**Hand-over note: visit to the regional plant protection service**

The service treats rice and maize for smallholders from twelve depots. Its knapsack crews can't keep up, and tractors sink in the wet fields. It will tender for a battery-powered agricultural spraying drone: a folding four-rotor machine of the 50 litre class, carrying 50 kg of liquid. With the other regions we expect 400 a year.

What they need:

- Folded, it rides upright in the depot vans, within 1,200 by 1,350 mm on the floor and 1,000 mm high.
- Two people lift it: at most 65 kg with batteries and an empty tank. Anything swapped in the field weighs under 8 kg, for one hand.
- Full power lifts at least 1.7 times the loaded weight, for gusts.
- It hovers for 5 minutes with a full tank and keeps a fifth of its charge.
- It sprays at least 12 litres a minute. Droplet size is set from the handset without changing the flow. Nothing drips when spraying stops.
- Each field's litres are recorded, because farmers are subsidised by them.
- One person folds and unfolds it without tools. It must refuse to start unless everything that folds is locked.
- The bowser's filling nozzle is 50 mm across and must enter the filler.
- It works from 0 to 45 °C in dust and light rain, with the usual pesticides and liquid fertilisers, and is rinsed with a hose every evening.

The tender ceiling is 14,000 euros with one set of batteries, and price carries half the marks.

We machine and assemble light-alloy equipment. We have no composites room, and at this volume tooling must be cheap or serve several places on each machine.

# The design

**What it must lift**

I set a budget of 51.4 kg dry with batteries. My count of pieces and wiring comes nearer 59 kg, so I size for that: 109 kg with 50 kg of liquid, or 27 kgf for each rotor in hover.

Large rotors save charge. I take 1,420 mm; at 1,200 mm the ideal hover power would be 1.18 times as high. The motors stand 1,077 mm from the centre, so neighbours are 1,523 mm apart and their discs clear each other by about 100 mm.

Each rotor sits directly on a 138 by 25 mm outer-rotor motor, rated at 17 N m with a 31 N m peak. A geared motor would be smaller, but adds a gearbox to seal. I estimate 54 kgf at the peak, at 2,620 rpm. Hover then takes 31 × 27.25/54 = 15.6 N m at about 1,860 rpm, 8% under the rating. The thrust is an estimate, so the windings' heat in a full hover at 45 °C must be measured. Four peaks make 216 kgf, 1.98 times the loaded weight.

Hover draws about 12.2 kW at the shafts and 14.7 kW from the supply, or 220 A at 67 V. With 30 Ah, four fifths of the charge lasts 30 × 0.8 / 220 h = 6.5 minutes. One battery of that size would weigh 13.5 kg, so I split it into two packs of 6.8 kg. They stand in wells at nose and tail and balance each other. The tank hangs between them, so its emptying hardly shifts the balance.

**Folding into the van**

Arms folded upward would stand over 1,300 mm high. Swung level along the sides, two 555 mm arms would overlap between hinges only 738 mm apart. So the arms fold down by 84 degrees, and the blades fold back along them. The motor mounts hang about 75 mm off the floor, and the machine measures 1,058 by 1,208 by 886 mm. The hinges are rolled by 5 degrees to swing the arms past the legs.

The hinge pin lies 40 mm below the arm's axis, so thrust shuts the joint. At 530 N peak the moment there is 530 × 0.555 = 294 N m, which presses the collars together at their top edge, 68 mm above the pin. With the latch's pull, the pin takes (294 N m + 1.2 kN × 84 mm) / 68 mm − 1.2 kN = 4.6 kN. It is 10 mm hardened stainless in two bronze bushes.

On the ground the latch holds the arm up: at a rear arm about 28 N m over 84 mm, or 330 N. A screwed clamp would do, but someone would leave one loose. I use a toggle lever that goes 5 degrees past centre and loads disc springs to 1,200 N, so wear doesn't slacken it. A sprung catch snaps over its crosshead. One reed switch reports the arm up and another the lever shut; the flight controller arms only with all eight made.

**Frame and arms**

The arm tube is 50 by 2 mm. Where it leaves its socket the moment is 530 × 0.703 = 373 N m; over 3,480 mm³ that is 107 MPa, under half the yield of 6061-T6; fatigue at the socket's edge has yet to be worked out. Carbon tube is the obvious rival. But all eight tubes weigh only 2.1 kg in aluminium, so carbon would save under 1 kg, and we would have to buy it in. The price ceiling decides for aluminium.

Four box beams, 30 by 80 by 2 mm, form a square round the middle, joined by extruded corner nodes. The opening leaves room for the tank's hangers and wiring. Each arm's socket also clamps a leg, so landing loads go straight into the frame. Each leg frame is one bent 30 mm tube, and a cross brace ties the two together and carries the height radar.

The avionics tray lies across the square and carries the flight controller. The blades pulse the air at 46 Hz empty, 62 Hz full and 87 Hz at full speed. I estimate that a 3 mm tray would first resonate at 74 to 88 Hz, so a burst above 2,200 rpm might shake it. The tray is therefore 5 mm thick: (5/3)³ = 4.6 times as stiff, for about 1.3 times the mass with all it carries. That raises the estimate √(4.6/1.3) = 1.9 times, to 140 Hz or more.

**Liquid and droplets**

With pressure nozzles, droplet size and flow change together. A spinning disc separates them, so one atomizer hangs under each rear motor, with an 84 mm disc running at up to 16,000 rpm. Each has its own pump: a 40 mm impeller at 7,000 rpm has a tip speed of 14.7 m/s, worth about 1 bar.

The disc must bring the liquid to tip speed. At 6 litres a minute and 16,000 rpm that takes 0.1 kg/s × (70 m/s)² = 490 W, and its motor draws 500 W and loses some 75 W of it. So at the full 12 litres a minute the discs reach only about 14,800 rpm, before air drag. The finest droplets need a lower flow.

The tank hangs on three load cells, which share the weight without rocking, and a flow meter counts each pump's output. Shut solenoid valves stop siphoning. The filler's bore is 80 mm, and its strainer narrows to 62, so the nozzle enters.

**Making 400 a year**

Wherever one shape serves four corners, we need 1,600 and a tool pays. Arm sockets are gravity die-cast in A356 and machined on their seats. The motor mounts are die-cast in two halves with 2 degrees of draft. Hinge forks, tongues and nodes are cut from extruded lengths, so their features must run along one direction.

The one-off large pieces get cheap moulds: a rotomoulded HDPE tank and vacuum-formed ASA covers. Deck, tray and brackets are laser-cut. The blades are glass-filled nylon, 1,600 of each hand. Their 18 mm roots would void in one shot, so a spar a third as thick is moulded first and covered. At peak speed a 410 g blade with its mass centred 279 mm out pulls 0.41 × 0.279 × 274² = 8.6 kN. Over the eye's net section of 27.8 by 18 mm that is a mean of 17 MPa. It leaves out the notch at the bore and the bending by 265 N of thrust, so the root's fatigue strength in moist nylon at 45 °C must be calculated before release.

Motors' active parts, controllers, packs, pump motors, valves, sensors and radio modules are bought, the controllers potted.

**Cables, assembly, service**

Copper bars under the deck join both packs. Two supply leads and a signal cable run inside each arm; the rear arms add the 12 mm spray hose. With the pin 40 mm below the axis, folding opens the loom's path by 54 mm, so it crosses the hinge with slack. Rubber bushes grip it at both ends.

The frame is bolted up first, then busbars, lower cover and legs. The tank goes in with its pumps already fitted, then the brace. Finished arms are pinned on, followed by blades, avionics tray, top cover and packs. At a depot an outer arm comes off by its pin and latch, once its motor mount is opened and the loom freed there, and a rear arm's spray hose is pulled off at the atomizer. A pack lifts out after half a turn of its latch.

**Against the brief**

- Folded size: met, 1,058 by 1,208 by 886 mm against 1,200 by 1,350 by 1,000.
- Mass: not yet shown. An estimated 59 kg is 9% under the 65 allowed, though over my own budget, and lacks the catches and switches below; to be counted with them and weighed.
- Swapped items: met, 6.8 kg a pack against 8.
- Lift: 1.98 times by calculation, but 1.79 at 45 °C, where the air is 9% thinner than at 15 °C and the speed cap below keeps the rotors from making up for it; thrust to be tested, as four motors at their peak draw some 600 A, the whole rating of both pack sockets. The 1.79 is only 5% over the 1.7 asked, so we first need the packs' voltage at 300 A each, which may hold the rotors below 2,620 rpm.
- Hover: 6.5 minutes by calculation; to be flown.
- 12 litres a minute and droplet control: to be tested, with the disc speed limit above. At full flow the finest droplets are missed, so the handset's range ends at the speed the discs hold there with liquid fertiliser, which can be 1.3 times as heavy as water: 14,800 / √1.3 = 13,000 rpm, less what air drag takes. The service must still say whether that is fine enough; if not, the disc motors and the fused 7.5 A outputs that feed them must be stronger.
- Dripping: missed. The valves hold back the tank, but they sit at the pumps, and the 1.46 m of 8 mm bore hose beyond each holds 73 ml that can run out at the disc. The valves must move to the atomizers, at the cost of a lead through each rear arm; a full tank could then siphon out of a hose pulled off there, so it must be drained first. To be worked out are a place for each valve, whose coil reaches 37 mm to the side, that stays clear of the leg when the atomizer is stowed, and room for its lead in the arm's bushes.
- Recorded litres: measured by meter and cells; recording and accuracy to be tested.
- Folding without tools: met in layout; one person's handling to be tried.
- Locking before start: missed in part. The switches cover the arms and their latches, but nothing senses an atomizer left stowed on its friction swivel, or blades still in their retainer. Each atomizer needs a catch to lock it upright, and six more switches must report both catches shut and the four retainers off the blades. To be worked out are a catch that fits the swivel's fork, places for the switches where the loom doesn't rub them, and their way to the flight controller, as each motor controller's one switch input is taken by its lever.
- Filling nozzle: met, 62 mm at the strainer's narrowest for a 50 mm nozzle.
- Weather, chemicals and rinsing: to be tested. The covers shed water but aren't sealed; the wells drain through holes in the keels. The main board needs a coating and the motors' bearings need seals; the model specifies neither.
- Price: not costed; parts and labour must be added up against the 14,000 euros before we bid. Aluminium tubes, extruded hinges, formed covers and the rotomoulded tank serve it.

Two weak spots remain. I estimate blade flutter from 3,300 rpm, not far above the motor's unloaded 3,000 at 67 V and below its 3,400 on freshly charged packs, so the controllers cap the speed at 2,620 rpm. And there is no stop button on the machine: the handset stops the motors, and switching off both packs isolates it. Nobody can safely reach in between the blades, so the motors also stop by themselves if the link drops on the ground.

The model that follows doesn't yet have the valves at the atomizers, the atomizers' catches and the six switches, nor the main board's coating and the bearings' seals. These changes, and the fatigue calculations for blade roots and arm tubes, hold up its release.

design.py (build123d, millimetres) builds the pieces and their assembly, and ends with product, the parts list, where each made piece names the folder of its shop programs. Its other words: bodies: what moves as one, the first standing still; joins: how the copies of a body hold; joints: a tree, each at 0 in the pose drawn; stops: copies that meet at the end of a range; springs: their two ends; order: each copy with the way it comes from, and how far; show: about six seconds of the product at work; bends: pressed aside as the other moves; limbs: a latch, tab or flap that bends as part of its piece; carries: the load of its use; yearly: how many are made in a year; spec: the ratings, loads, sizes and flows of such a product; drives: what moves each axis; tools: tool points with their payload; balances: it walks, flies, swims or balances; harnesses: wires and cables with their ends, holds and runs, cut to length. Part 1 of 5:

FILE: design.py
"""Folding four-rotor crop sprayer of the 50 litre class, standing folded, its nose toward -y."""
import math
from functools import cache

from build123d import *


UP, DOWN, OUT, IN, LEFT, RIGHT = (0, 0, 1), (0, 0, -1), (1, 0, 0), (-1, 0, 0), (0, 1, 0), (0, -1, 0)
PITCH = {3: 0.5, 4: 0.7, 5: 0.8, 6: 1, 8: 1.25, 10: 1.5, 12: 1.75, 16: 2}
SIDES = (1, -1)


def sin(angle):
    return math.sin(math.radians(angle))


def cos(angle):
    return math.cos(math.radians(angle))


def tan(angle):
    return math.tan(math.radians(angle))


def holes(d, depth, along, places, kind="drill"):
    """Rows of a hole table. kind: "drill", "ream" or "tap"; depth: of the full diameter, from the mouth."""
    return [dict(d=d, depth=depth, along=tuple(along), at=tuple(at), kind=kind) for at in places]


def circle_of(count, radius, z, start=0):
    return [(radius * cos(start + 360 * k / count), radius * sin(start + 360 * k / count), z) for k in range(count)]


def corners(x, y, z):
    return [(i * x, j * y, z) for i in SIDES for j in SIDES]


def cross_holes(d, depth, x, radius, roll=0, kind="drill"):
    """Two holes that face each other across the x axis."""
    return [row for s in SIDES for row in holes(d, depth, (0, -s * cos(roll), -s * sin(roll)), [(x, s * radius * cos(roll), s * radius * sin(roll))], kind)]


# ---- Axes
ARMS = [(315, -1), (45, 1), (135, -1), (225, 1)]  # bearing from +x, and hand: 1 turns anticlockwise
FRONT_ARMS, REAR_ARMS = (0, 3), (1, 2)
ARM_Z = 737
HINGE_R = 522  # body centre to the hinge's butt faces
PIN_DROP = 40
HINGE_ROLL = 5  # swings the hanging arm clear of the leg
FOLD = 84
ARM_L = 555  # butt faces to rotor axis: the motor diagonal is 2154
PIVOT_R = 40
BLADE_Z = 107
BLADE_STOW = (2, 5)  # the stowed blades lie this far off the arm
BLADE_TRAVEL = (214, 216)  # from there until the shank meets a hub screw
TUBE_D, TUBE_WALL = 50, 2  # the arm tube that 50 mm propulsion mounts take

# ---- Centre frame
BEAM_AT, BEAM_W, BEAM_H, BEAM_WALL, BEAM_L = 186, 30, 80, 2, 260
BEAM_BOLTS = (122, 101)
DECK_TOP, FRAME_TOP = ARM_Z - BEAM_H / 2, ARM_Z + BEAM_H / 2
NODE_H = BEAM_H - 2 * BEAM_WALL - 0.4
FLANGE_R, FLANGE_T, FLANGE_W, FLANGE_H = 247, 8, 94, 80
FLANGE_BOLTS = [(y, z) for y in (38, -38) for z in (30, -30)]
WAY_D = 40
TRAY_T, TRAY_W, TRAY_SCREW_X, TRAY_TIE_X = 5, 140, 60, 116
TRAY_WINDOW, TRAY_WINDOW_R = (96, 210), 8  # the windows leave a rail from beam to beam under each row of standoffs
TRAY_SIDE_WINDOW, TRAY_SIDE_X, TRAY_SIDE_PITCH = (38, 62), 90, 72
DECK_TIES = [(116, 250), (116, 350)]  # toward the tail, and the same turned toward the nose
NODE_BACK = (BEAM_AT - BEAM_W / 2 + BEAM_L / 2) * cos(45)
GROMMET_L, GROMMET_X, GROMMET_OVER = 10, -96, 2  # split rubber bushes, shut round each arm's loom and pushed in with it, grip it at the node and at the mount
LOOM_D = (16, 22, 22, 16)  # their bores; self-fusing silicone tape binds each end of the braid and the switch leads beside it to this size
FRONT_CELL_Y, SIDE_CELL_X, SIDE_CELL_Y = 122, 150, 88
CELLS = [(0, -FRONT_CELL_Y), (SIDE_CELL_X, SIDE_CELL_Y), (-SIDE_CELL_X, SIDE_CELL_Y)]
BEAM_INSIDE = BEAM_AT - BEAM_W / 2
FRONT_REACH, SIDE_REACH = BEAM_INSIDE - FRONT_CELL_Y, BEAM_INSIDE - SIDE_CELL_X
BRACKET_T, BRACKET_H, BRACKET_TOE, BRACKET_SCREWS = 12, 78, 8, (16, 72)  # heights above the deck
STAY_X, STAY_Y, STAY_EYE = BEAM_BOLTS[1], 276, 10
STAY_HOLES = holes(5.5, STAY_EYE + 1, RIGHT, [(BEAM_AT, BEAM_H + STAY_EYE, BRACKET_T / 2)]) + holes(5, STAY_EYE + 2, LEFT, [(STAY_Y, 0, BRACKET_T / 2)], "tap")
BEAM_HOLES = ([row for j in SIDES for row in holes(5.5, 4, (0, 0, -j), [(s * x, 0, j * BEAM_H / 2) for s in SIDES for x in BEAM_BOLTS])]
              + holes(6, 4, DOWN, [(s * TRAY_SCREW_X, 0, BEAM_H / 2) for s in SIDES])
              + [row for d, j in ((5.5, -1), (9.5, 1))  # the heads of the brackets' screws pass the outer web and bear on the inner one
                 for row in holes(d, 4, (0, -j, 0), [(x, j * BEAM_W / 2, z - BEAM_H / 2) for x in (0, SIDE_CELL_Y, -SIDE_CELL_Y) for z in BRACKET_SCREWS])])
NODE_HOLES = holes(6, 14, IN, [(FLANGE_R, y, z) for y, z in FLANGE_BOLTS], "tap")

# ---- Arm socket and landing gear
SOCKET_ROWS = [(FLANGE_R + FLANGE_T, 82, 74, 18), (356, 63, 62, 15)]  # x, width, height, corner chamfer
SOCKET_ROOM = [(FLANGE_R - 1, 73, 65, 17), (310, 62, 58, 16)]
SOCKET_END, SOCKET_NOSE_D, STUB_START = 374, 61, 312
SOCKET_CORE_TAPER = 5  # the cored bore narrows toward the nose, whose thicker wall feeds the stub seat and is then bored out
SOCKET_BORE = TUBE_D + 0.4  # takes any drawn tube within its tolerance, and leaves a glue line
LEG_D, LEG_WALL, LEG_BEND, LEG_DROP = 30, 1.5, 60, 66
SADDLE_END, SADDLE_W, CLAMP_GAP = 310, 54, 0.5
LEG_CAP_X, LEG_CAP_L, LEG_CAP_EAR = 283, 50, 7
LEG_SCREWS = corners(15, 21.5, 0)
STUB_SCREW_X, STUB_SCREW_R = 340, 31
SOCKET_HOLES = holes(6.6, FLANGE_T + 0.1, IN, [(FLANGE_R + FLANGE_T, y, z) for y, z in FLANGE_BOLTS]) + holes(5, 10, UP, [(LEG_CAP_X + x, y, CLAMP_GAP - LEG_DROP) for x, y, _ in LEG_SCREWS], "tap")
SOCKET_SIDE_HOLES = cross_holes(6, 12, STUB_SCREW_X, STUB_SCREW_R, kind="tap")
ARCH_X, ARCH_Z = 305, 203
LEG_HALF = [(182, 182, ARM_Z - LEG_DROP), (262, 262, ARM_Z - LEG_DROP), (334, 422, LEG_D / 2), (334, 236, LEG_D / 2), (ARCH_X, 128, ARCH_Z)]
LEG_PATH = [(x, -y, z) for x, y, z in LEG_HALF] + LEG_HALF[::-1]
BRACE_D, BRACE_WALL, BRACE_BEND, BRACE_SLOPE, BRACE_Z = 18, 1.5, 72, 35, 344
SADDLE_WASHER_T, PLUG_COLLAR = 2, 3
BRACE_WAY = Vector(-cos(BRACE_SLOPE), 0, sin(BRACE_SLOPE))
BRACE_FOOT = Vector(ARCH_X, 0, ARCH_Z) + BRACE_WAY * (LEG_D / 2 + SADDLE_WASHER_T + PLUG_COLLAR)
BRACE_KNEE = ARCH_X - (BRACE_Z - ARCH_Z) / tan(BRACE_SLOPE)
BRACE_PATH = [tuple(BRACE_FOOT), (BRACE_KNEE, 0, BRACE_Z), (-BRACE_KNEE, 0, BRACE_Z), (-BRACE_FOOT.X, 0, BRACE_FOOT.Z)]
CRUSH_D, CRUSH_L = 9, 28  # a sleeve in the leg takes the brace bolt's pull
CRUSH_END = math.sqrt((LEG_D / 2 - LEG_WALL) ** 2 - (CRUSH_D / 2) ** 2) - CRUSH_L - LEG_D / 2 - SADDLE_WASHER_T - PLUG_COLLAR
LEG_HOLES = [row for d, depth in ((6.6, LEG_D + 1), (CRUSH_D + 0.1, 4)) for row in holes(d, depth, BRACE_WAY, [Vector(ARCH_X, 0, ARCH_Z) - BRACE_WAY * (LEG_D / 2)])]
BRACE_PLUG = [(3, 0), (8.5, 0), (9, 0.5), (9, PLUG_COLLAR), (7.4, PLUG_COLLAR), (7.4, 17), (6.4, 18), (3, 18)]

# ---- Covers and tank. A faceted body: for each set of bearings, its outline (distance from the centre, height), from the bottom up.
BAND_H, BAND_T, DECK_T = 15, 4, 2.5
BAND_TOP, DECK_Z = DECK_TOP + BAND_H, DECK_TOP - DECK_T
NOSE_Y, NOSE_HALF, NOSE_R, WAIST_HALF = 436, 137, 26, 214
HOOP_START, RAIL_HALF = 232, 134
HOOP_PATH = [(s * (NOSE_HALF - BAND_T / 2), y, BAND_H / 2) for s, y in ((1, HOOP_START), (1, NOSE_Y - BAND_T / 2), (-1, NOSE_Y - BAND_T / 2), (-1, HOOP_START))]
FLANKS, ENDS, DIAGONALS = (0, 180), (90, 270), (45, 135, 225, 315)
COVER_WALL, SEAM = 1.5, 0.3
WELL_Y, ROOF_Z, ROOF_SLOPE = 306, 863, 5
ROOF = [(y, ROOF_Z + (WELL_Y - y) * tan(ROOF_SLOPE)) for y in (394, 120)]
SPINE = {FLANKS: [(136, BAND_TOP), (130, 814), (115, 862)], ENDS: [(435, BAND_TOP), (426, 808), *ROOF, (0, ROOF[1][1])]}
CROWN = {FLANKS: [(213, BAND_TOP), (208, 804), (140, 856), (62, 886), (0, 886)], DIAGONALS: [(253, BAND_TOP), (248, 800), (185, 858), (110, 883)], ENDS: [(260, BAND_TOP), (250, 850), (190, 870), (70, 886)]}
TOP_RADII = (18, 16)
BELLY_Z, KEEL_Z = 638, 504.5
NOSE_FACE = [(410, 546), (433, DECK_Z)]
BELLY = {FLANKS: [(0, BELLY_Z), (206, BELLY_Z), (211, DECK_Z)], DIAGONALS: [(238, BELLY_Z), (244, DECK_Z)], ENDS: [(260, BELLY_Z), (270, DECK_Z)]}
CHIN = {FLANKS: [(0, 546), (116, 546), (134, DECK_Z)], (90,): NOSE_FACE, (270,): [(-262, 546), (-166, BELLY_Z)]}
KEEL = {FLANKS: [(0, KEEL_Z), (96, KEEL_Z), (112, 570), (0, 570)], (90,): [(372, KEEL_Z), (400, 550), (401, 570)], (270,): [(-310, KEEL_Z), (-280, 550)]}
LOWER_RADII = (10, 12, 10)
INTAKE = [(-95, 0), (95, 0), (95, 36), (80, 36), (62, 34), (38, 28), (-38, 28), (-62, 34), (-80, 36), (-95, 36)]  # above the band
INTAKE_T, INTAKE_Y = 2.5, 428
NOSE_LEAN = math.degrees(math.atan2(NOSE_FACE[1][0] - NOSE_FACE[0][0], NOSE_FACE[1][1] - NOSE_FACE[0][1]))
CAMERA_Z, LAMP_Z, LAMP_SCREW_X, LAMP_LENS_X = 657, 590, 40, 36
BELLY_POSTS, KEEL_POST = [(x, y) for x in (150, -150) for y in (30, -90)], (-76, 340)
KEEL_DRAIN_D, KEEL_DRAIN_X = 6, 55  # they let out what runs in through the battery wells
TANK_TOP, TANK_BACK, TANK_WALL, TANK_RADII = 630, 208, 3.8, (26, 12)
TANK = {
    FLANKS: [(0, 376), (110, 376), (200, 400), (322, 470), (318, 566), (216, TANK_TOP), (0, TANK_TOP)],
    (270,): [(40, 376), (160, 402), (296, 512), (150, TANK_TOP)],
    (90,): [(100, 380), (TANK_BACK, 416), (TANK_BACK, 570), (158, TANK_TOP)],
    (215, 325): [(250, 402), (352, 500), (350, 540), (256, TANK_TOP)],
    (45, 135): [(270, 402), (358, 466), (356, 562), (256, TANK_TOP)],
}
SUMP_BACK, SUMP_Z, OUTLET_Z = 112, 330, 356
SUMP = {FLANKS: [(0, SUMP_Z), (36, SUMP_Z), (52, 410), (0, 410)], (90,): [(SUMP_BACK, SUMP_Z), (SUMP_BACK, 410)], (270,): [(-56, SUMP_Z), (-26, 410)]}
FILLER_AT, FILLER_TILT, NECK_D, NECK_L, NECK_PITCH, MOUTH_D = (280, 18, 656), 18, 104, 20, 2, 84
NECK_BORE = 80
FILLER_NECK = [(NECK_BORE / 2, -NECK_L - 3), (41.9, -NECK_L - 3), (41.9, -NECK_L), (50.5, -NECK_L), (NECK_D / 2, 1.5 - NECK_L), (NECK_D / 2, -4), (50, -2), (50, 0), (NECK_BORE / 2, 0)]
TANK_PAD, TANK_PADS = (112, 70, 6), [(0, 16 - FRONT_CELL_Y), *CELLS[1:]]  # they spread each load cell's pull over the roof
GAUGE_AT, GAUGE_SEAT, BOSS_H = (0, 80), 6, 12
DRAIN_AT, DRAIN_D, DRAIN_SEAT = (0, 84, SUMP_Z), 20, 10  # in the lowest face of the tank
CELL_Z = TANK_TOP + TANK_PAD[2] + BOSS_H

# ---- Battery wells: a pack stands in the nose and another in the tail
PACK_W, PACK_L, PACK_R, PACK_Z, PACK_GAP = 178, 128, 12, 628, 0.5
PACK_END_GAP, PACK_LEAD_IN, PACK_SINK = 2.5, 4, 2  # fore and aft in the deck; chamfer of its foot; its top below the latch
BEZEL_W, BEZEL_L, BEZEL_T = 206, 160, 2
PACK_LATCH_Y, PACK_LATCH_T, WAVE_T = -73, 3, 1  # WAVE_T: a wave washer as fitted
STOP_PIN_X, STOP_PIN_D, STOP_PIN_SINK = 9.5, 3, 1  # the latch's shoulders meet it shut and open; its head is shut in between bezel and cover
STOP_PIN_HOLES = holes(STOP_PIN_D, BEZEL_T + 1, UP, [(STOP_PIN_X, PACK_LATCH_Y, 0)])
BUMPER_REACH, BUMPER_D, BUMPER_SUNK, BUMPER_H = 21, 16, 6, 4  # a rubber dome on the pack clicks into the shut latch
LATCH_POST_D, LATCH_POST_Y, LATCH_POST_H = 10, WELL_Y + PACK_LATCH_Y * cos(ROOF_SLOPE), ROOF_Z - PACK_LATCH_Y * sin(ROOF_SLOPE) - DECK_TOP
LATCH_POST_HOLES = holes(4, 12, UP, [(0, 0, 0)], "tap") + holes(4, 9, (0, -sin(ROOF_SLOPE), -cos(ROOF_SLOPE)), [(0, 0, LATCH_POST_H)], "tap")
GUIDE_X, GUIDE_T, GUIDE_W, GUIDE_SCREW_Y, GUIDE_PLAY = 96, 20, 25, 7, 0.3  # each runs in a groove of the pack
GUIDE_H = ROOF_Z - COVER_WALL / cos(ROOF_SLOPE) - DECK_TOP
GUIDE_RAMP = [(GUIDE_T / 2 + 1, GUIDE_H - 15), (GUIDE_T / 2 - 5, GUIDE_H + 3)]
BEZEL_SCREWS = corners(GUIDE_X, GUIDE_SCREW_Y, 0)
GUIDE_HOLES = holes(4, 12, UP, [(0, s * GUIDE_SCREW_Y, 0) for s in SIDES], "tap") + holes(
    4, 12, (0, -sin(ROOF_SLOPE), -cos(ROOF_SLOPE)), [(0, s * GUIDE_SCREW_Y * cos(ROOF_SLOPE) - COVER_WALL * sin(ROOF_SLOPE), GUIDE_H - s * GUIDE_SCREW_Y * sin(ROOF_SLOPE)) for s in SIDES], "tap")
CRADLE_Y, CRADLE_L, CRADLE_T = 320, 72, 2
DOCK_Y, DOCK_W, DOCK_L, DOCK_H, DOCK_SCREW_X, DOCK_COLLAR_D = 257, 92, 28, 25, 8, 21
BUS_X, BUS_W, BUS_T, BUS_GAP, BUS_POST_Y = 28, 16, 3, 10, 136
BUS_Z = DECK_Z - BUS_GAP - BUS_T
BUS_POSTS = corners(BUS_X, BUS_POST_Y, BUS_Z)
BUS_TAPS = (-66, -42, 42, 66, -95)  # four arms and the main board
BUS_HOLES = holes(5, BUS_T + 1, DOWN, [(0, y, BUS_T) for y in BUS_TAPS])
# The nose pack stands turned end for end, so the bars change sides on the way to its socket: one steps up, and the other, turned over, steps down
BUS_CROSS_Y, BUS_CROSS_ANGLE, BUS_BRIDGE_L, BUS_STEP, BUS_RAMP = -196, 60, 64, 4, 15
BUS_END = DOCK_Y + 10
BUS_JOGGLE = [(BUS_BRIDGE_L / 2 + BUS_STEP / tan(BUS_RAMP), BUS_T / 2), (BUS_BRIDGE_L / 2, BUS_T / 2 + BUS_STEP)]
BUS_PATH = [(-BUS_X, BUS_END, BUS_T / 2), *[(-BUS_X, BUS_CROSS_Y + s * y, z) for s in SIDES for y, z in BUS_JOGGLE[::s]], (-BUS_X, -BUS_END, BUS_T / 2)]

# ---- Hinge and toggle latch, about the middle of the butt faces
COLLAR_R, COLLAR_L, SPIGOT_D, SPIGOT_L, HINGE_BORE = 28, 24, 45.6, 60, 38
HINGE_STOCK = 15  # the extrusion is sawn this far beyond the butt face
LUG_R, LUG_TOP, TONGUE_HALF, FORK_GAP_HALF, HEEL_L = 11.5, -29.5, 12.8, 14, 23
LATCH_X, LATCH_Z, EAR_R, EAR_IN, EAR_OUT = 14, 44, 9, 3.3, 12
# A rod swings in the fork's ears. Its crosshead drops into the hooks of a lever on the tongue, which draws it past centre with 1200 N and into a safety catch.
LEVER_ARM, LEVER_L, LEVER_T, LEVER_HALF, LEVER_R = 56, 95, 2, 14.5, 9
PAST_CENTRE, LEVER_OPEN = 5, 30  # the lever below and above the arm's line; wide open it is still under the stowed blades, and the hooked arm has sunk 2 degrees
HOOK_X, HOOK_Z = LATCH_X + LEVER_ARM * cos(PAST_CENTRE), LATCH_Z - LEVER_ARM * sin(PAST_CENTRE)
ROD_L = math.hypot(HOOK_X + LATCH_X, LATCH_Z - HOOK_Z)
ROD_CUT, ROD_TAIL, ROD_FLOOR = 105, 3.5, 40.3
ROD_DIP, ROD_SWING = 3.7, 188  # unhooked, the rod lies on the floor between the fork's ears, forward or thrown back
SPRING_STACK, SPRING_DRAW, SPRING_FLAT = 6.5, 0.5, 5.6  # the disc springs press with 470 N as set, and with 1200 N when the shut lever has drawn the crosshead off its nut
CATCH_W, CATCH_T, CATCH_FOOT, CATCH_FLARE, CATCH_PIN_D = 22, 2.5, 8, 40, 5
SPIGOT_SCREW_X = 70
SWITCH_D, SWITCH_L, MAGNET_Z = 5, 20, 23
SWITCH_Z = (HINGE_BORE - SWITCH_D) / 2
FORK_HOLES = (holes(10, 2 * COLLAR_R + 1, RIGHT, [(0, COLLAR_R, -PIN_DROP)], "ream") + holes(10, 2 * EAR_OUT + 1, RIGHT, [(-LATCH_X, EAR_OUT, LATCH_Z)], "ream")
              + cross_holes(4, 7, -SPIGOT_SCREW_X, SPIGOT_D / 2, kind="tap"))
TONGUE_HOLES = (holes(12, 2 * TONGUE_HALF + 1, RIGHT, [(0, TONGUE_HALF, -PIN_DROP)], "ream") + holes(5.98, 2 * EAR_OUT + 1, RIGHT, [(LATCH_X, EAR_OUT, LATCH_Z)], "ream")
                + cross_holes(4, 7, SPIGOT_SCREW_X, SPIGOT_D / 2, kind="tap") + holes(4.1, 3.2, OUT, [(0, 0, MAGNET_Z)]))
HINGE_PIN = [(0, -40), (3, -40), (4, -39), (4, -29.5), (3.1, -29.5), (3.1, -27), (4.5, -27), (4.98, -26.5), (4.98, 28), (8, 28), (8, 31.5), (7.5, 32), (0, 32)]
HINGE_BUSH = [(5.04, -12), (5.6, -12), (6.02, -11), (6.02, 0), (9, 0), (9, 1), (5.04, 1)]
TRUNNION = [(0, -LEVER_HALF), (4.5, -LEVER_HALF), (4.95, 0.5 - LEVER_HALF), (4.95, LEVER_HALF - 0.5), (4.5, LEVER_HALF), (0, LEVER_HALF)]
TRUNNION_HOLES = holes(6, 12, IN, [(4.95, 0, 0)], "tap")
CROSSHEAD_AT, CROSSHEAD_END = ROD_L - SPRING_DRAW, TUBE_D / 2 + CATCH_T
CROSSHEAD_HALF = [(4.95, LEVER_HALF + 1.5), (4.5, LEVER_HALF + 2), (CATCH_PIN_D / 2 + 0.5, LEVER_HALF + 2), (CATCH_PIN_D / 2, LEVER_HALF + 2.5), (CATCH_PIN_D / 2, CROSSHEAD_END - 0.3),
                  (CATCH_PIN_D / 2 - 0.3, CROSSHEAD_END), (0, CROSSHEAD_END)]
CROSSHEAD = [(r, -z) for r, z in CROSSHEAD_HALF[::-1]] + CROSSHEAD_HALF
NUT_SEAT, NUT_SEAT_W = 4, 16
LEVER_TRUNNION_HOLES = holes(6.2, 2 * NUT_SEAT + 1, IN, [(NUT_SEAT, 0, 0)])

# ---- Motor mount and motor, about the point where the rotor's axis meets the arm's
POD_R, POD_TOP, POD_BOTTOM, POD_WALL, POD_FLOOR, POD_DRAFT = 74, 32, 36, 2.2, 3.5, 2
SLEEVE_BORE = TUBE_D + 0.2  # the upper half is bonded to the tube; the lower one shuts on its rim, on flange sealant, so the screws bend no ear
SLEEVE_END, TUBE_END, PEG_X, EAR_H = -130, -70, -104, 8
POD_SCREWS = [(x, s * y) for x, y in ((-121, 34), (-86, 34), (52, 59)) for s in SIDES]
PAD_X, PAD_Y = -24, 40
MOTOR_SCREW_R, PHASE_AT = 34, (0, -54)
ESC_X, ESC_L, ESC_W, ESC_H = 22, 56, 76, 22
ESC_SCREWS = [(ESC_X + x, y) for x, y, _ in corners(20, 30, 0)]
BEACON_SCREWS, LEAD_HOLE_D = (-118, -90), 9
BEACON_WAY = Vector(cos(148), sin(148), 0)
BEACON_HOLE = BEACON_WAY * (POD_R - 0.4) + (0, 0, 18)
POD_TOP_HOLES = (holes(5, EAR_H + 2, UP, [(x, y, 0) for x, y in POD_SCREWS], "tap") + holes(6.6, 5, DOWN, circle_of(4, MOTOR_SCREW_R, POD_TOP, 45))
                 + holes(3, 8, DOWN, [(x, 0, POD_TOP) for x in BEACON_SCREWS], "tap") + holes(LEAD_HOLE_D, 5, -BEACON_WAY, [BEACON_HOLE]))
POD_DRAIN_D, POD_DRAIN_X = 4, 66  # in the floor in flight, and lowest on the hanging arm
POD_BOTTOM_HOLES = (holes(5.5, EAR_H + 1, UP, [(x, y, -EAR_H) for x, y in POD_SCREWS]) + holes(12.2, 5, UP, [(PAD_X, s * PAD_Y, -POD_BOTTOM) for s in SIDES])
                    + holes(3.4, 5, UP, [(x, y, -POD_BOTTOM) for x, y in ESC_SCREWS]) + holes(POD_DRAIN_D, 5, UP, [(POD_DRAIN_X, 0, -POD_BOTTOM)]))
BEARING_Z = (29, 59)  # two 6003 C3, 17 x 35 x 10
SEAT_R = 17.485  # tight up to 90 C; the rings are shrunk in with a retaining compound that holds to 150 C
STATOR_Z, STATOR_D, STATOR_H, STATOR_TEETH, MAGNETS = 44, 138, 25, 36, 42
BELL_SEAT, BELL_TOP = 81, 84
MOTOR_BASE = [(18, 29), (21.3, 29), (21.8, 29.5), (21.8, POD_TOP), (40, POD_TOP), (40, STATOR_Z), (22.97, STATOR_Z), (22.97, 68), (22.5, 69),
              (18, 69), (SEAT_R, 68.5), (SEAT_R, 59), (15.5, 59), (15.5, 39), (SEAT_R, 39), (SEAT_R, 29.5)]
STATOR_SCREWS = circle_of(3, 28, POD_TOP, 60)
MOTOR_BASE_HOLES = holes(6, 14, UP, circle_of(4, MOTOR_SCREW_R, POD_TOP, 45), "tap") + holes(4, 14, UP, STATOR_SCREWS, "tap")
MOTOR_SHAFT = [(0, 29.3), (8, 29.3), (8.5, 30.3), (8.5, 69), (10.5, 69), (10.5, 74), (21, 74), (21, BELL_SEAT), (8.48, BELL_SEAT), (8.48, 91), (7.5, 92), (0, 92)]
HUB_SCREW_R = 15
SHAFT_HOLES = holes(5, 9, DOWN, circle_of(4, HUB_SCREW_R, BELL_SEAT, 45), "tap") + holes(8, 16, UP, [(0, 0, 29.3)], "tap")
BEARING_SPACER = [(8.6, 39), (10.5, 39), (10.5, 59), (8.6, 59)]
BELL = [(8.5, BELL_SEAT), (70, BELL_SEAT), (70, 69.5), (72.1, 69.5), (72.485, 70), (72.485, 74), (75, 74), (75, 82), (73, BELL_TOP), (8.5, BELL_TOP)]
TRIM_SCREWS = circle_of(6, 58, BELL_TOP)  # each motor is balanced to G6.3 by trim screws in these holes
BELL_HOLES = (holes(5.5, 7, DOWN, circle_of(4, HUB_SCREW_R, BELL_TOP, 45)) + holes(3, 4, DOWN, TRIM_SCREWS, "tap")
              + [row for a in range(0, 360, 10) for row in holes(5, 6, (-cos(a), -sin(a), 0), [(75 * cos(a), 75 * sin(a), 77.5)])])
HUB_T, HUB_W, CLAMP_T, CLAMP_R, ROOT_T, ROOT_R, ROOT_BORE = 12, 42, 6, 16, 18, 21, 14.2
CLAMP_Z = BLADE_Z + ROOT_T / 2 + 1
HUB_HOLES = (holes(8, HUB_T + 3, DOWN, [(0, s * PIVOT_R, HUB_T) for s in SIDES], "tap") + holes(5.5, HUB_T + 1, DOWN, circle_of(4, HUB_SCREW_R, HUB_T, 45))
             + holes(17, HUB_T + 1, DOWN, [(0, 0, HUB_T)], "ream"))
BLADE_BUSH = [(4.1, -11), (6.7, -11), (7, -10.7), (7, 9.7), (6.7, 10), (4.1, 10)]
# The section is thick and nose-heavy, so that a moist blade is free of flutter up to 3300 rpm. A rotor's two blades are paired by their mass moment.
# distance from the pivot, leading edge, trailing edge, pitch angle, thickness, thickness of the edges
BLADE_ROWS = [(8, -14, 14, 0, 17, 14), (26, -16, 17, 0, 16.5, 11), (60, -28, 40, 10, 13.5, 4), (100, -35, 60, 18, 12, 1.5), (145, -38, 66, 19, 11, 1), (210, -40, 57, 17, 10, 1), (280, -41, 45, 15, 9, 1),
              (360, -42, 34, 12.5, 8, 1), (440, -42, 26, 10.5, 7, 1), (510, -41, 21, 9, 6.2, 1), (570, -37, 18, 8, 5.4, 1), (615, -29, 19, 7.5, 4.6, 1), (648, -16, 22, 7, 3.8, 1), (670, -5, 25, 7, 3, 1)]
# So thick a blade is moulded in two shots, to be solid without voids. The spar is the middle third of each section, between these shares of its chord
SPAR_SHARES = [(0, 1), (0.01, 0.97), (0.03, 0.85), (0.05, 0.73), (0.05, 0.68), (0.05, 0.65), (0.06, 0.62), (0.07, 0.58), (0.08, 0.52), (0.1, 0.46), (0.14, 0.38)]
SPAR_DEPTH, SPAR_EYE_R, PIP_D, PIP_SHARE, GATE_W = 1 / 3, 18, 4, 0.3, 2
RETAINER_T, RETAINER_PULL = 12, 200
RETAINER_X = SPIGOT_SCREW_X - (CATCH_W + RETAINER_T) / 2 - ARM_L  # on the hanging arm it rests on the foot of the safety catch
SLOT_LOW, SLOT_HIGH, SLOT_END, PRONG_T, BARB_X, BARB_H = BLADE_Z - 4, BLADE_Z + 10, 94, 10, -39, 7
LEAF_T, LEAF_ROOT, JAW_WRAP = 3, 20, 47  # the jaw holds by its wrap past the tube's middle, and pulls off at about 10 N
PRONG_LIFT, JAW_SPREAD, CATCH_LIFT = 7.5, 11.5, 6  # degrees that each bends to let go

# ---- Atomizer, about its swivel's bolt
SWIVEL_DROP, SWIVEL_SWING, STALK_D, STALK_HEAD, STALK_FLATS, STALK_L = 31, 23, 16, 7, 8, 124
KNUCKLE = [(0, -9), (12, -9), (13, -8), (13, 8), (19, 27), (19, SWIVEL_DROP), (4.7, SWIVEL_DROP), (4.7, 34), (6, 34), (6, 42), (4.7, 43.3), (0, 43.3)]
STALK = [(0, -STALK_L - 12), (4, -STALK_L - 12), (5, -STALK_L - 11), (5, -STALK_L - 2.5), (3.9, -STALK_L - 2.5), (3.9, -STALK_L), (8, -STALK_L), (8, STALK_HEAD), (0, STALK_HEAD)]
KNUCKLE_FLATS, KNUCKLE_SLOT, SWIVEL_WASHER_T = 23, 10.4, 1.5  # the slot squeezes both rubber washers by a fifth
KNUCKLE_HOLES = holes(5.1, KNUCKLE_FLATS + 1, RIGHT, [(0, KNUCKLE_FLATS / 2, 0)])
STALK_HOLES = holes(5.1, STALK_FLATS + 1, RIGHT, [(0, STALK_FLATS / 2, 0)])
STALK_RELIEF = 6.8  # a flat between the two stop faces lets the head pass under the slot's floor
SPRAY_WALL, SPRAY_R, SPRAY_H, SPRAY_SCREW_R, SHROUD_R, DISC_R = 2.5, 23, 80, 25, 41, 42
SPRAY_MOTOR_D, SPRAY_MOTOR_TOP, SPRAY_PILOT, SPRAY_BLEND = 40, 52, 18, 10.5
FEED_AT, FEED_RIB_D, FEED_BORE, FEED_TOP, FITTING_L = 33.5, 14, 8.5, 56, 22

# ---- Pump set behind the tank, about the middle of the manifold, whose axis is its z
PUMP_PLATE_T, PUMP_Z, MANIFOLD_FLAT, CHAMBER_Z, OUTLET_OFFSET, OUTLET_SEAT, INLET_DIP = 2, 388, 29, 27, 10, 27, 22
PUMP_Y = TANK_BACK + BOSS_H + PUMP_PLATE_T + MANIFOLD_FLAT
MANIFOLD_END, MANIFOLD_SCREW_Z = 54, 13
MANIFOLD_HALF = [(32, 38), (28.4, 38), (28.4, 42), (30, 42), (30, 52.5), (28.5, MANIFOLD_END), (24, MANIFOLD_END), (23, 52), (23, 20), (9, 20)]
MANIFOLD = MANIFOLD_HALF + [(r, -z) for r, z in MANIFOLD_HALF[::-1]]
RING_NUT = [(31, 44), (35, 44), (36, 45), (36, 61), (35, 62), (24.5, 62), (24.5, 58), (29, 58), (29, 54), (30, 54), (30, 45)]
PLATE_BOSSES = [(x, z) for x in (76, -76) for z in (456, 512)]
PLATE_TIE = (60, 506)
METER_Z, METER_SIZE = 466, (96, 32, 62)
METER_SCREWS = [(x, METER_Z + z) for x, z, _ in corners(44, 37, 0)]

# ---- Avionics on the tray
BOARD_W, BOARD_L, BOARD_T, BOARD_Z = 170, 230, 1.6, FRAME_TOP + 8
BOARD_SCREWS = [(x, y) for x in (60, -60) for y in (108, 36, -36, -108)]
MODULE_Y = {"Radio": -76, "Flight controller": 0, "Positioning module": 76}
MODULE_SCREW_X, MODULE_LIFT, GNSS_Y = 32, 9, 148
LOOM_TIES = {"J1": (-1, -30), "J2": (1, -78), "J3": (1, 90), "J4": (-1, 90), "J5": (-1, -78), "J6": (1, -105), "J7": (-1, 105),
             "J8": (1, -40), "J9": (1, 16), "J10": (-1, 40), "J11": (1, 48), "J12": (-1, 14)}  # the board's side, and y
SOCKETS, SOCKET_X = LOOM_TIES | {"J13": (1, 33), "J14": (1, 63)}, 47


# ======== Features that many pieces share
def drill(table):
    """Cuts the holes of a table; a tapped or reamed hole has its pilot and the drill's point under it."""
    for row in table:
        r, depth = row["d"] / 2, row["depth"]
        core, extra = pilot(row)
        steps = [(r, -1), (r, depth)] + ([(core / 2, depth), (core / 2, depth + extra)] if extra else [])
        tool = Solid.revolve(Face(Wire.make_polygon([(x, 0, z) for x, z in [(0, -1), *steps, (0, depth + extra + 0.3 * core)]])), 360, Axis.Z)
        add(Plane(row["at"], z_dir=row["along"]).location * tool, mode=Mode.SUBTRACT)


def pilot(row):
    """The drill of a hole, and how much deeper it goes than the tap or reamer."""
    if row["kind"] == "tap":
        return round(row["d"] - PITCH[row["d"]], 1), 2 * PITCH[row["d"]]
    return (round(row["d"] - 0.2, 1), 1) if row["kind"] == "ream" else (row["d"], 0)


def turn(profile, mode=Mode.ADD):
    """Revolves (radius, z) corners about z."""
    with BuildSketch(Plane.XZ) as section:
        outline(profile)
    revolve(section.sketch, Axis.Z, mode=mode)


def outline(points, radius=0, mode=Mode.ADD):
    """Adds a polygon, with round corners if a radius is given, to the open sketch."""
    area = sum(a[0] * b[1] - a[1] * b[0] for a, b in zip(points, points[1:] + points[:1]))
    with BuildSketch() as shape:
        Polygon(*(points if area > 0 else points[::-1]), align=None)
        if radius:
            fillet(shape.vertices(), radius)
    add(shape.sketch, mode=mode)


def post(d, length, places, along=UP, draft=0, mode=Mode.ADD):
    """Round bosses, or with Mode.SUBTRACT round pockets, that narrow by the draft as they go."""
    for at in places:
        plane = Plane(at, z_dir=along)
        add(Solid.make_cone(d / 2, d / 2 - length * tan(draft), length, plane) if draft else Solid.make_cylinder(d / 2, length, plane), mode=mode)


def pad(w, l, h, at=(0, 0, 0), radius=0, draft=0, mode=Mode.ADD):
    """A block with upright round corners that stands on at; it hangs from it if h is negative."""
    with BuildSketch(Plane(at)) as plan:
        RectangleRounded(w, l, radius) if radius else Rectangle(w, l)
    extrude(plan.sketch, abs(h), dir=UP if h > 0 else DOWN, taper=draft, mode=mode)


def pierce(d, places):
    """Round holes in the open sketch."""
    with Locations(*[tuple(at)[:2] for at in places]):
        Circle(d / 2, mode=Mode.SUBTRACT)


def turned(profile, table=()):
    with BuildPart() as piece:
        turn(profile)
        drill(table)
    return piece.part


def trimmed_block(outlines, inset):
    """A block trimmed by sloping facets, each moved inward by the inset."""
    with BuildPart() as block:
        pad(1000, 1000, 700, (0, 0, 250))
        done = set()
        for bearings, points in outlines.items():
            for bearing in bearings:
                for (r0, z0), (r1, z1) in zip(points, points[1:]):
                    way = Vector(cos(bearing), sin(bearing), 0)
                    normal = (way * (z1 - z0) + Vector(0, 0, r0 - r1)).normalized()
                    if z0 != z1 or z0 not in done:
                        split(bisect_by=Plane(way * r0 + Vector(0, 0, z0) - normal * inset, z_dir=normal), keep=Keep.BOTTOM)
                    if z0 == z1:
                        done.add(z0)
    return block.part


def faceted(outlines, radius, wall):
    """A trimmed block with all its edges round; wall moves its whole skin inward."""
    with BuildPart() as body:
        add(trimmed_block(outlines, radius))
        offset(amount=radius - wall, kind=Kind.ARC)
    return body.part


def bent(points, radius, section):
    """Stock swept along straights and bends of one radius."""
    with BuildPart() as piece:
        with BuildLine() as path:
            FilletPolyline(*points, radius=radius)
        heading = Vector(points[1]) - Vector(points[0])
        start = Plane(points[0], x_dir=heading.cross(Vector(UP)), z_dir=heading)
        sweep(start.location * section, path.wire())
    return piece.part


def tube_section(d, wall):
    with BuildSketch() as section:
        Circle(d / 2)
        Circle(d / 2 - wall, mode=Mode.SUBTRACT)
    return section.sketch


def seat(at, way):
    """A place whose z points along way."""
    return Plane(at, z_dir=way).location


ROOF_SEAT = Pos(0, WELL_Y, ROOF_Z) * Rot(-ROOF_SLOPE, 0, 0)
FILLER_SEAT = Pos(FILLER_AT) * Rot(0, FILLER_TILT, 0)


def nose_seat(z):
    """A place on the lower cover's end face, z outward."""
    return Pos(0, NOSE_FACE[0][0] + (z - NOSE_FACE[0][1]) * tan(NOSE_LEAN), z) * Rot(-90 - NOSE_LEAN, 0, 0)


# ======== Covers and tank
def top_body(wall, rim):
    with BuildPart() as body:
        add(faceted(SPINE, TOP_RADII[0], wall))
        add(faceted(CROWN, TOP_RADII[1], wall))
        split(bisect_by=Plane.XY.offset(rim), keep=Keep.TOP)
    return body.part


TOP_COVER_HOLES = [row for end in (0, 180) for d, at in [*((4.5, at) for at in BEZEL_SCREWS), (LATCH_POST_D + 1, (0, PACK_LATCH_Y, 0))]
                   for row in holes(d, 4, -Plane(Rot(0, 0, end) * ROOF_SEAT).z_dir, [(Rot(0, 0, end) * ROOF_SEAT * Pos(at)).position])]


def make_top_cover():
    with BuildPart() as cover:
        add(top_body(0, BAND_TOP + SEAM))
        add(top_body(COVER_WALL, BAND_TOP - 1), mode=Mode.SUBTRACT)
        for s in SIDES:
            pad(PACK_W + 4, PACK_L + 4, 60, (0, s * WELL_Y, ROOF_Z - 30), PACK_R + 2, mode=Mode.SUBTRACT)
        with BuildSketch(Plane.XY.offset(DECK_TOP)):  # notches over the arm sockets
            with PolarLocations(FLANGE_R, 4, 45):
                Rectangle(60, FLANGE_W + 2)
        extrude(amount=FLANGE_H + 1, mode=Mode.SUBTRACT)
        with BuildSketch(Plane.XZ.offset(-NOSE_Y - 10)):  # notches over the air intakes
            outline([(x, BAND_TOP + (z or -1)) for x, z in INTAKE])
        extrude(amount=2 * NOSE_Y + 20, mode=Mode.SUBTRACT)
        drill(TOP_COVER_HOLES)
    return cover.part


def lower_body(wall, rim):
    with BuildPart() as body:
        add(faceted(BELLY, LOWER_RADII[0], wall))
        for end in (0, 180):
            add(faceted(CHIN, LOWER_RADII[1], wall).rotate(Axis.Z, end))
            add(faceted(KEEL, LOWER_RADII[2], wall).rotate(Axis.Z, end))
        split(bisect_by=Plane.XY.offset(rim), keep=Keep.BOTTOM)
    return body.part


LOWER_COVER_HOLES = ([row for end in (0, 180) for z, x, d in ((CAMERA_Z, 0, 12.5), (LAMP_Z, 0, 12.5), (LAMP_Z, LAMP_SCREW_X, 4.5), (LAMP_Z, -LAMP_SCREW_X, 4.5))
                      for row in holes(d, 4, -Plane(Rot(0, 0, end) * nose_seat(z)).z_dir, [(Rot(0, 0, end) * nose_seat(z) * Pos(x, 0)).position])]
                     + holes(4.5, 4, UP, [(x, y, BELLY_Z) for x, y in BELLY_POSTS] + [(s * KEEL_POST[0], s * KEEL_POST[1], KEEL_Z) for s in SIDES])
                     + holes(KEEL_DRAIN_D, 4, UP, corners(KEEL_DRAIN_X, KEEL_POST[1], KEEL_Z)))
BELLY_WINDOW_D, HOSE_WINDOW = 42, (120, 64, 226)  # width, length, y


def make_lower_cover():
    with BuildPart() as cover:
        add(lower_body(0, DECK_Z - SEAM))
        add(lower_body(COVER_WALL, DECK_Z + 1), mode=Mode.SUBTRACT)
        post(BELLY_WINDOW_D, 20, [(x, y, BELLY_Z - 10) for x, y in (*CELLS, GAUGE_AT)], mode=Mode.SUBTRACT)
        pad(*HOSE_WINDOW[:2], 120, (0, HOSE_WINDOW[2], KEEL_Z), 14, mode=Mode.SUBTRACT)
        drill(LOWER_COVER_HOLES)
    return cover.part


def tank_body(wall):
    with BuildPart() as neck:
        post(NECK_D - 2 * wall, 80, [(0, 0, -NECK_L - wall)], DOWN)
        fillet(neck.edges().sort_by(Axis.Z)[-1], 6.5 - wall)
    with BuildPart() as body:
        add(faceted(TANK, TANK_RADII[0], wall))
        for lobe in (faceted(SUMP, TANK_RADII[1], wall), FILLER_SEAT * neck.part):
            add(lobe)
            fillet(body.edges(Select.NEW), 6 + wall)
        post(2 * (30 + wall), 500, [(s * 75, -250, TANK_TOP + 25) for s in SIDES], LEFT, mode=Mode.SUBTRACT)  # two beads stiffen the roof
    return body.part


TANK_HOLES = (holes(16, 6, RIGHT, [(0, SUMP_BACK, OUTLET_Z)]) + holes(30, 6, DOWN, [(*GAUGE_AT, TANK_TOP)]) + holes(DRAIN_D + 5, 6, UP, [DRAIN_AT])
              + holes(MOUTH_D, 6, -Plane(FILLER_SEAT).z_dir, [Plane(FILLER_SEAT).offset(-NECK_L).origin]))


def make_tank():
    with BuildPart() as tank:
        add(tank_body(0))
        add(tank_body(TANK_WALL), mode=Mode.SUBTRACT)
        drill(TANK_HOLES)
    return tank.part


CAP_WALL, CAP_SKIRT, CAP_THREAD, STRAINER_T, CAP_SEAT = 3, 18, 14.5, 3, 3.6
CAP_BEAD = [(43.2, 0), (43.6, -1.1), (44.4, -1.1), (44.8, 0)]
CAP_HOLES = holes(12.2, CAP_WALL + 1, DOWN, [(0, 0, CAP_WALL)])


def make_filler_neck():
    return turned(FILLER_NECK)


def cap_moulding():
    r = NECK_D / 2
    with BuildPart() as cap:
        turn([(0, 0), *CAP_BEAD, (r - 1.2, 0), (r - 1, -CAP_SKIRT), (r + 8, -CAP_SKIRT), (r + 7.9, 3 - CAP_SKIRT), (r + 3.4, 3 - CAP_SKIRT), (r + 3, 1), (r + 1, CAP_WALL), (0, CAP_WALL)])
        post(3.6, CAP_SKIRT - 4, circle_of(18, r + 3, 3 - CAP_SKIRT), draft=1.5)  # grip ribs
    return cap.part


def make_filler_cap():
    """Screws onto the neck (M104 x 2); a hand's 300 N sink its narrow bead 0.5 into the strainer's rubber rim."""
    with BuildPart() as cap:
        add(cap_moulding())
        post(NECK_D, CAP_THREAD, [(0, 0, -CAP_SKIRT)], mode=Mode.SUBTRACT)
        drill(CAP_HOLES)
    return cap.part


# ======== Centre frame
def make_beam():
    with BuildPart() as beam:
        with BuildSketch(Plane.YZ):
            Rectangle(BEAM_W, BEAM_H)
            Rectangle(BEAM_W - 2 * BEAM_WALL, BEAM_H - 2 * BEAM_WALL, mode=Mode.SUBTRACT)
        extrude(amount=BEAM_L / 2, both=True)
        drill(BEAM_HOLES)
    return beam.part


def bracket_outline(reach):
    """A load cell's hanger, from the side: its back lies on a beam's inner web, and its toe stands over the cell."""
    with BuildSketch() as side:
        outline([(0, 0), (reach + 8, 0), (reach + 8, BRACKET_TOE), (reach - 7, BRACKET_TOE), (reach - 7, 16), (10, BRACKET_H), (0, BRACKET_H)], 1)
        if reach > 40:
            outline([(10, BRACKET_TOE), (reach - 12, BRACKET_TOE), (10, 60)], 3, Mode.SUBTRACT)
    return side.sketch


def bracket_holes(reach):
    return holes(5, 16, OUT, [(0, z, BRACKET_T / 2) for z in BRACKET_SCREWS], "tap") + holes(6.6, BRACKET_TOE + 1, LEFT, [(reach, 0, BRACKET_T / 2)])


def cell_bracket(reach):
    with BuildPart() as bracket:
        extrude(bracket_outline(reach), BRACKET_T)
        drill(bracket_holes(reach))
    return bracket.part


def make_front_cell_bracket():
    return cell_bracket(FRONT_REACH)


def make_side_cell_bracket():
    return cell_bracket(SIDE_REACH)


def stay_outline():
    """A tie from the top of a beam down to the deck beside a pack."""
    back, edge, top = BEAM_AT - 8, BEAM_AT + BEAM_W / 2 + 1, BEAM_H + STAY_EYE
    with BuildSketch() as side:
        outline([(back, BEAM_H), (edge, BEAM_H), (STAY_Y - 9, 0), (STAY_Y + 8, 0), (STAY_Y + 8, STAY_EYE), (STAY_Y - 7, STAY_EYE), (edge + 2, top), (back, top)], 1.5)
    return side.sketch


def make_deck_stay():
    with BuildPart() as stay:
        extrude(stay_outline(), BRACKET_T)
        drill(STAY_HOLES)
    return stay.part


def make_tank_pad():
    with BuildPart() as plate:
        pad(*TANK_PAD)
    return plate.part

def node_section():
    """The corner extrusion: a hollow block with a ribbed spigot for each beam; x runs along the arm."""
    end, fit = BEAM_L / 2, BEAM_W / 2 - BEAM_WALL - 0.2
    spigot = [(BEAM_W / 2, end), (fit, end), (fit, end - 5), (6, end - 8), (6, end - 30), (fit, end - 33), (fit, end - 36), (fit - 1, end - 37)]
    corner = lambda across, along: ((BEAM_AT + across + along) * cos(45), (BEAM_AT + across - along) * cos(45))
    half = [(FLANGE_R, 45)] + [corner(a, b) for a, b in spigot] + [corner(-a, b) for a, b in spigot[::-1]]
    with BuildSketch() as section:
        outline(half + [(x, -y) for x, y in half[::-1]])
        with Locations((FLANGE_R - 17.5, 0)):
            RectangleRounded(23, 58, 5, mode=Mode.SUBTRACT)
        pierce(5.5, [(corner(0, b)[0], s * corner(0, b)[1]) for b in BEAM_BOLTS for s in SIDES])
    return section.sketch


def make_corner_node():
    with BuildPart() as node:
        extrude(node_section(), NODE_H / 2, both=True)
        post(WAY_D, 40, [(FLANGE_R, 0, 0)], IN, mode=Mode.SUBTRACT)
        drill(NODE_HOLES)
    return node.part


def chamfered_loft(rows):
    sections = []
    for x, w, h, c in rows:
        with BuildSketch(Plane.YZ.offset(x)) as section:
            outline([(i * a, j * b) for i, j in ((1, 1), (-1, 1), (-1, -1), (1, -1)) for a, b in [(w / 2, h / 2 - c), (w / 2 - c, h / 2)][::i * j]], 6)
        sections.append(section.sketch)
    loft(sections, ruled=True)


def drafted_along_x(x0, x1, w, z0, z1, radius, draft=1.5, mode=Mode.ADD):
    with BuildSketch(Plane.YZ.offset(x0)) as section:
        with Locations((0, (z0 + z1) / 2)):
            RectangleRounded(w, z1 - z0, radius)
    extrude(section.sketch, x1 - x0, taper=draft, mode=mode)


def socket_room(stock=0):
    with BuildPart() as room:
        chamfered_loft(SOCKET_ROOM)
        post(TUBE_D - 2 * TUBE_WALL, SOCKET_END + stock - SOCKET_ROOM[1][0], [(SOCKET_ROOM[1][0], 0, 0)], OUT, SOCKET_CORE_TAPER)
    return room.part


def socket_casting(stock=0):
    """The arm socket as it leaves the die, drawn along the arm, with stock on its flange and nose."""
    back = FLANGE_R - stock
    with BuildPart() as casting:
        drafted_along_x(FLANGE_R - 1, FLANGE_R + FLANGE_T, FLANGE_W, -FLANGE_H / 2, FLANGE_H / 2, 6)
        chamfered_loft(SOCKET_ROWS)
        post(SOCKET_NOSE_D, SOCKET_END + stock - SOCKET_ROWS[1][0], [(SOCKET_ROWS[1][0], 0, 0)], OUT, 3)
        drafted_along_x(FLANGE_R - 1, SADDLE_END, SADDLE_W + 4, -LEG_DROP - 3, -16, 5)
        split(bisect_by=Plane.YZ.offset(back), keep=Keep.TOP)
        add(socket_room(stock), mode=Mode.SUBTRACT)
        drafted_along_x(FLANGE_R - 1, SADDLE_END - 7, 44, -46.5, -37.5, 4, mode=Mode.SUBTRACT)
        post(LEG_D - 2, SADDLE_END - back, [(SADDLE_END, 0, -LEG_DROP)], IN, 1.5, Mode.SUBTRACT)
    return casting.part


def make_arm_socket():
    """Strong enough as cast: the peak thrust's 370 N m stress its body to 22 MPa and its nose to 67, without the glue's help."""
    with BuildPart() as socket:
        add(socket_casting())
        post(SOCKET_BORE, SOCKET_END - STUB_START, [(SOCKET_END, 0, 0)], IN, mode=Mode.SUBTRACT)
        post(SOCKET_BORE + 2, 1.5, [(SOCKET_END, 0, 0)], IN, 45, Mode.SUBTRACT)
        post(LEG_D, 80, [(FLANGE_R - 1, 0, -LEG_DROP)], OUT, mode=Mode.SUBTRACT)
        pad(120, 80, -10, (LEG_CAP_X, 0, CLAMP_GAP - LEG_DROP), mode=Mode.SUBTRACT)
        for s in SIDES:
            post(12, 6, [(STUB_SCREW_X, s * STUB_SCREW_R, 0)], (0, s, 0), mode=Mode.SUBTRACT)
        drill(SOCKET_HOLES + SOCKET_SIDE_HOLES)
    return socket.part


def leg_cap_section():
    with BuildSketch() as section:
        outline([(s * y, z) for s in SIDES for y, z in [(SADDLE_W / 2, -CLAMP_GAP), (SADDLE_W / 2, -LEG_CAP_EAR), (17, -LEG_CAP_EAR), (15.5, -14), (8, -20)][::s]], 0.8)
        Circle(LEG_D / 2, mode=Mode.SUBTRACT)
    return section.sketch


LEG_CAP_HOLES = holes(5.5, LEG_CAP_EAR, DOWN, [(x, y, -CLAMP_GAP) for x, y, _ in LEG_SCREWS])


def make_leg_cap():
    with BuildPart() as cap:
        extrude(Plane.YZ * leg_cap_section(), LEG_CAP_L / 2, both=True)
        drill(LEG_CAP_HOLES)
    return cap.part


def make_leg_frame():
    with BuildPart() as leg:
        add(bent(LEG_PATH, LEG_BEND, tube_section(LEG_D, LEG_WALL)))
        drill(LEG_HOLES)
    return leg.part


def make_cross_brace():
    return bent(BRACE_PATH, BRACE_BEND, tube_section(BRACE_D, BRACE_WALL))


def make_brace_plug():
    return turned(BRACE_PLUG)


RADAR_CLAMP_L, RADAR_CLAMP_T, HUMP_L, HUMP_W, HUMP_H = 150, 3.5, 100, 22, 25
RADAR_SCREWS = corners(30, 16, CLAMP_GAP + RADAR_CLAMP_T)


def make_radar_clamp():
    """Holds the radar on the brace. Its hump stands 7 under the tank, and catches it if a hanger fails."""
    with BuildPart() as clamp:
        post(BRACE_D + 2 * RADAR_CLAMP_T, RADAR_CLAMP_L, [(-RADAR_CLAMP_L / 2, 0, 0)], OUT)
        pad(96, 44, CLAMP_GAP + RADAR_CLAMP_T, radius=10)
        with BuildSketch(Plane.XZ):
            with BuildLine():
                arch = ThreePointArc((-HUMP_L / 2, 10), (0, HUMP_H), (HUMP_L / 2, 10))
                Polyline(arch @ 0, (-HUMP_L / 2, 0), (HUMP_L / 2, 0), arch @ 1)
            make_face()
        extrude(amount=HUMP_W / 2, both=True)
        split(bisect_by=Plane.XY.offset(CLAMP_GAP), keep=Keep.TOP)
        post(BRACE_D, RADAR_CLAMP_L, [(-RADAR_CLAMP_L / 2, 0, 0)], OUT, mode=Mode.SUBTRACT)
        post(3.4, RADAR_CLAMP_T, RADAR_SCREWS, DOWN, mode=Mode.SUBTRACT)
    return clamp.part


FRAME_BOLTS = [at for b in BEAM_BOLTS for x, y in ((BEAM_AT, b), (b, BEAM_AT)) for at in corners(x, y, 0)]
STAY_BOLTS, STAY_SCREWS = corners(STAY_X, BEAM_AT, 0), corners(STAY_X, STAY_Y, DECK_Z)
WELL_HALF = PACK_W / 2 + PACK_GAP


def make_deck():
    """The floor under the beams; its edge is the foot of the black band."""
    diagonal = (FLANGE_R - 0.5) / cos(45)
    quarter = [(WAIST_HALF, diagonal - WAIST_HALF), (NOSE_HALF, diagonal - NOSE_HALF), (NOSE_HALF, NOSE_Y)]
    with BuildPart() as deck:
        with BuildSketch() as plan:
            outline([(i * x, j * y) for i, j in ((1, 1), (-1, 1), (-1, -1), (1, -1)) for x, y in quarter[::i * j]])
            fillet([v for v in plan.vertices() if abs(v.Y) > NOSE_Y - 1], NOSE_R)
            outline([(132, -122), (132, 120), (84, 166), (42, 166), (42, 124), (-42, 124), (-42, 166), (-84, 166), (-132, 120), (-132, -122), (-50, -108), (50, -108)], 14, Mode.SUBTRACT)
            for s in SIDES:
                near, far, tongue = WELL_Y - PACK_L / 2 - PACK_END_GAP, WELL_Y + PACK_L / 2 + PACK_END_GAP, DOCK_Y + DOCK_L / 2
                half = [(DOCK_W / 2, tongue), (DOCK_W / 2, near), (WELL_HALF + CRADLE_T, near), (WELL_HALF + CRADLE_T, far)]
                outline([(i * x, s * y) for i in SIDES for x, y in half[::i]], 2, Mode.SUBTRACT)
                pierce(DOCK_COLLAR_D + 0.6, [(i * BUS_X, s * DOCK_Y) for i in SIDES])
                pierce(4.5, [(i * DOCK_SCREW_X, s * DOCK_Y) for i in SIDES] + [(x, s * WELL_Y + y) for x, y, _ in BEZEL_SCREWS] + [(0, s * LATCH_POST_Y)])
                with Locations(*[(-s * x, s * y) for x, y in DECK_TIES]), GridLocations(8, 1, 2, 1):  # bridges for cable ties
                    Rectangle(3, 5, mode=Mode.SUBTRACT)
                with Locations((0, s * 400)):
                    SlotOverall(190, 26, mode=Mode.SUBTRACT)
            pierce(5.5, FRAME_BOLTS + STAY_SCREWS)
            pierce(6.6, CELLS)
            pierce(4.5, BELLY_POSTS + BUS_POSTS)
        extrude(amount=DECK_T)
    return deck.part


def make_nose_band():
    with BuildSketch() as bar:
        Rectangle(BAND_T, BAND_H)
    return bent(HOOP_PATH, NOSE_R - BAND_T / 2, bar.sketch)


def make_side_band():
    with BuildPart() as bar:
        pad(BAND_T, 2 * RAIL_HALF, BAND_H)
    return bar.part


def make_intake():
    """The black plate that closes each notch of the top cover, but for one low slot through which the body breathes."""
    with BuildPart() as grille:
        with BuildSketch():
            outline([(-104, 0), (104, 0), (104, BAND_H + 42), (-104, BAND_H + 42)], 2)
            with Locations((0, BAND_H + 2)):
                SlotOverall(72, 3, mode=Mode.SUBTRACT)
        extrude(amount=INTAKE_T)
    return grille.part


def channel_section(half, height, t):
    """A U of sheet, open toward +y, its outside on y = 0, bent at an inside radius of one thickness."""
    with BuildSketch() as section:
        with Locations((0, height)):
            RectangleRounded(2 * half, 2 * height, 2 * t)
            RectangleRounded(2 * (half - t), 2 * (height - t), t, mode=Mode.SUBTRACT)
        Rectangle(2 * half, 2 * height, mode=Mode.INTERSECT)
    return section.sketch


CRADLE_H = DECK_TOP - PACK_Z + CRADLE_T


def make_pack_cradle():
    with BuildPart() as cradle:
        extrude(Plane.XZ * channel_section(WELL_HALF + CRADLE_T, CRADLE_H, CRADLE_T), CRADLE_L / 2, both=True)
        post(4.5, CRADLE_T, [(KEEL_POST[0], KEEL_POST[1] - CRADLE_Y, 0)], mode=Mode.SUBTRACT)
        pad(110, 36, CRADLE_T, radius=12, mode=Mode.SUBTRACT)
    return cradle.part


def make_pack_guide():
    with BuildPart() as guide:
        pad(GUIDE_T, GUIDE_W, GUIDE_H + 10)
        split(bisect_by=Plane((0, 0, GUIDE_H), z_dir=(0, sin(ROOF_SLOPE), cos(ROOF_SLOPE))), keep=Keep.BOTTOM)
        with BuildSketch(Plane.XZ):
            for s in SIDES:
                outline([(s * x, z) for x, z in [*GUIDE_RAMP, (GUIDE_RAMP[0][0], GUIDE_RAMP[1][1])]])
        extrude(amount=GUIDE_W, both=True, mode=Mode.SUBTRACT)
        drill(GUIDE_HOLES)
    return guide.part


def make_latch_post():
    with BuildPart() as pillar:
        post(LATCH_POST_D, LATCH_POST_H + 5, [(0, 0, 0)])
        split(bisect_by=Plane((0, 0, LATCH_POST_H), z_dir=(0, sin(ROOF_SLOPE), cos(ROOF_SLOPE))), keep=Keep.BOTTOM)
        drill(LATCH_POST_HOLES)
    return pillar.part


def bezel_outline():
    with BuildSketch() as plan:
        RectangleRounded(BEZEL_W, BEZEL_L, 12)
        RectangleRounded(PACK_W + 2, PACK_L + 3, PACK_R, mode=Mode.SUBTRACT)
        pierce(4.5, BEZEL_SCREWS)
        pierce(4.2, [(0, PACK_LATCH_Y)])
    return plan.sketch


def make_well_bezel():
    with BuildPart() as bezel:
        extrude(bezel_outline(), BEZEL_T)
        drill(STOP_PIN_HOLES)
        post(STOP_PIN_D + 2 * STOP_PIN_SINK, BEZEL_T, [(STOP_PIN_X, PACK_LATCH_Y, 0)], UP, 45, Mode.SUBTRACT)
    return bezel.part
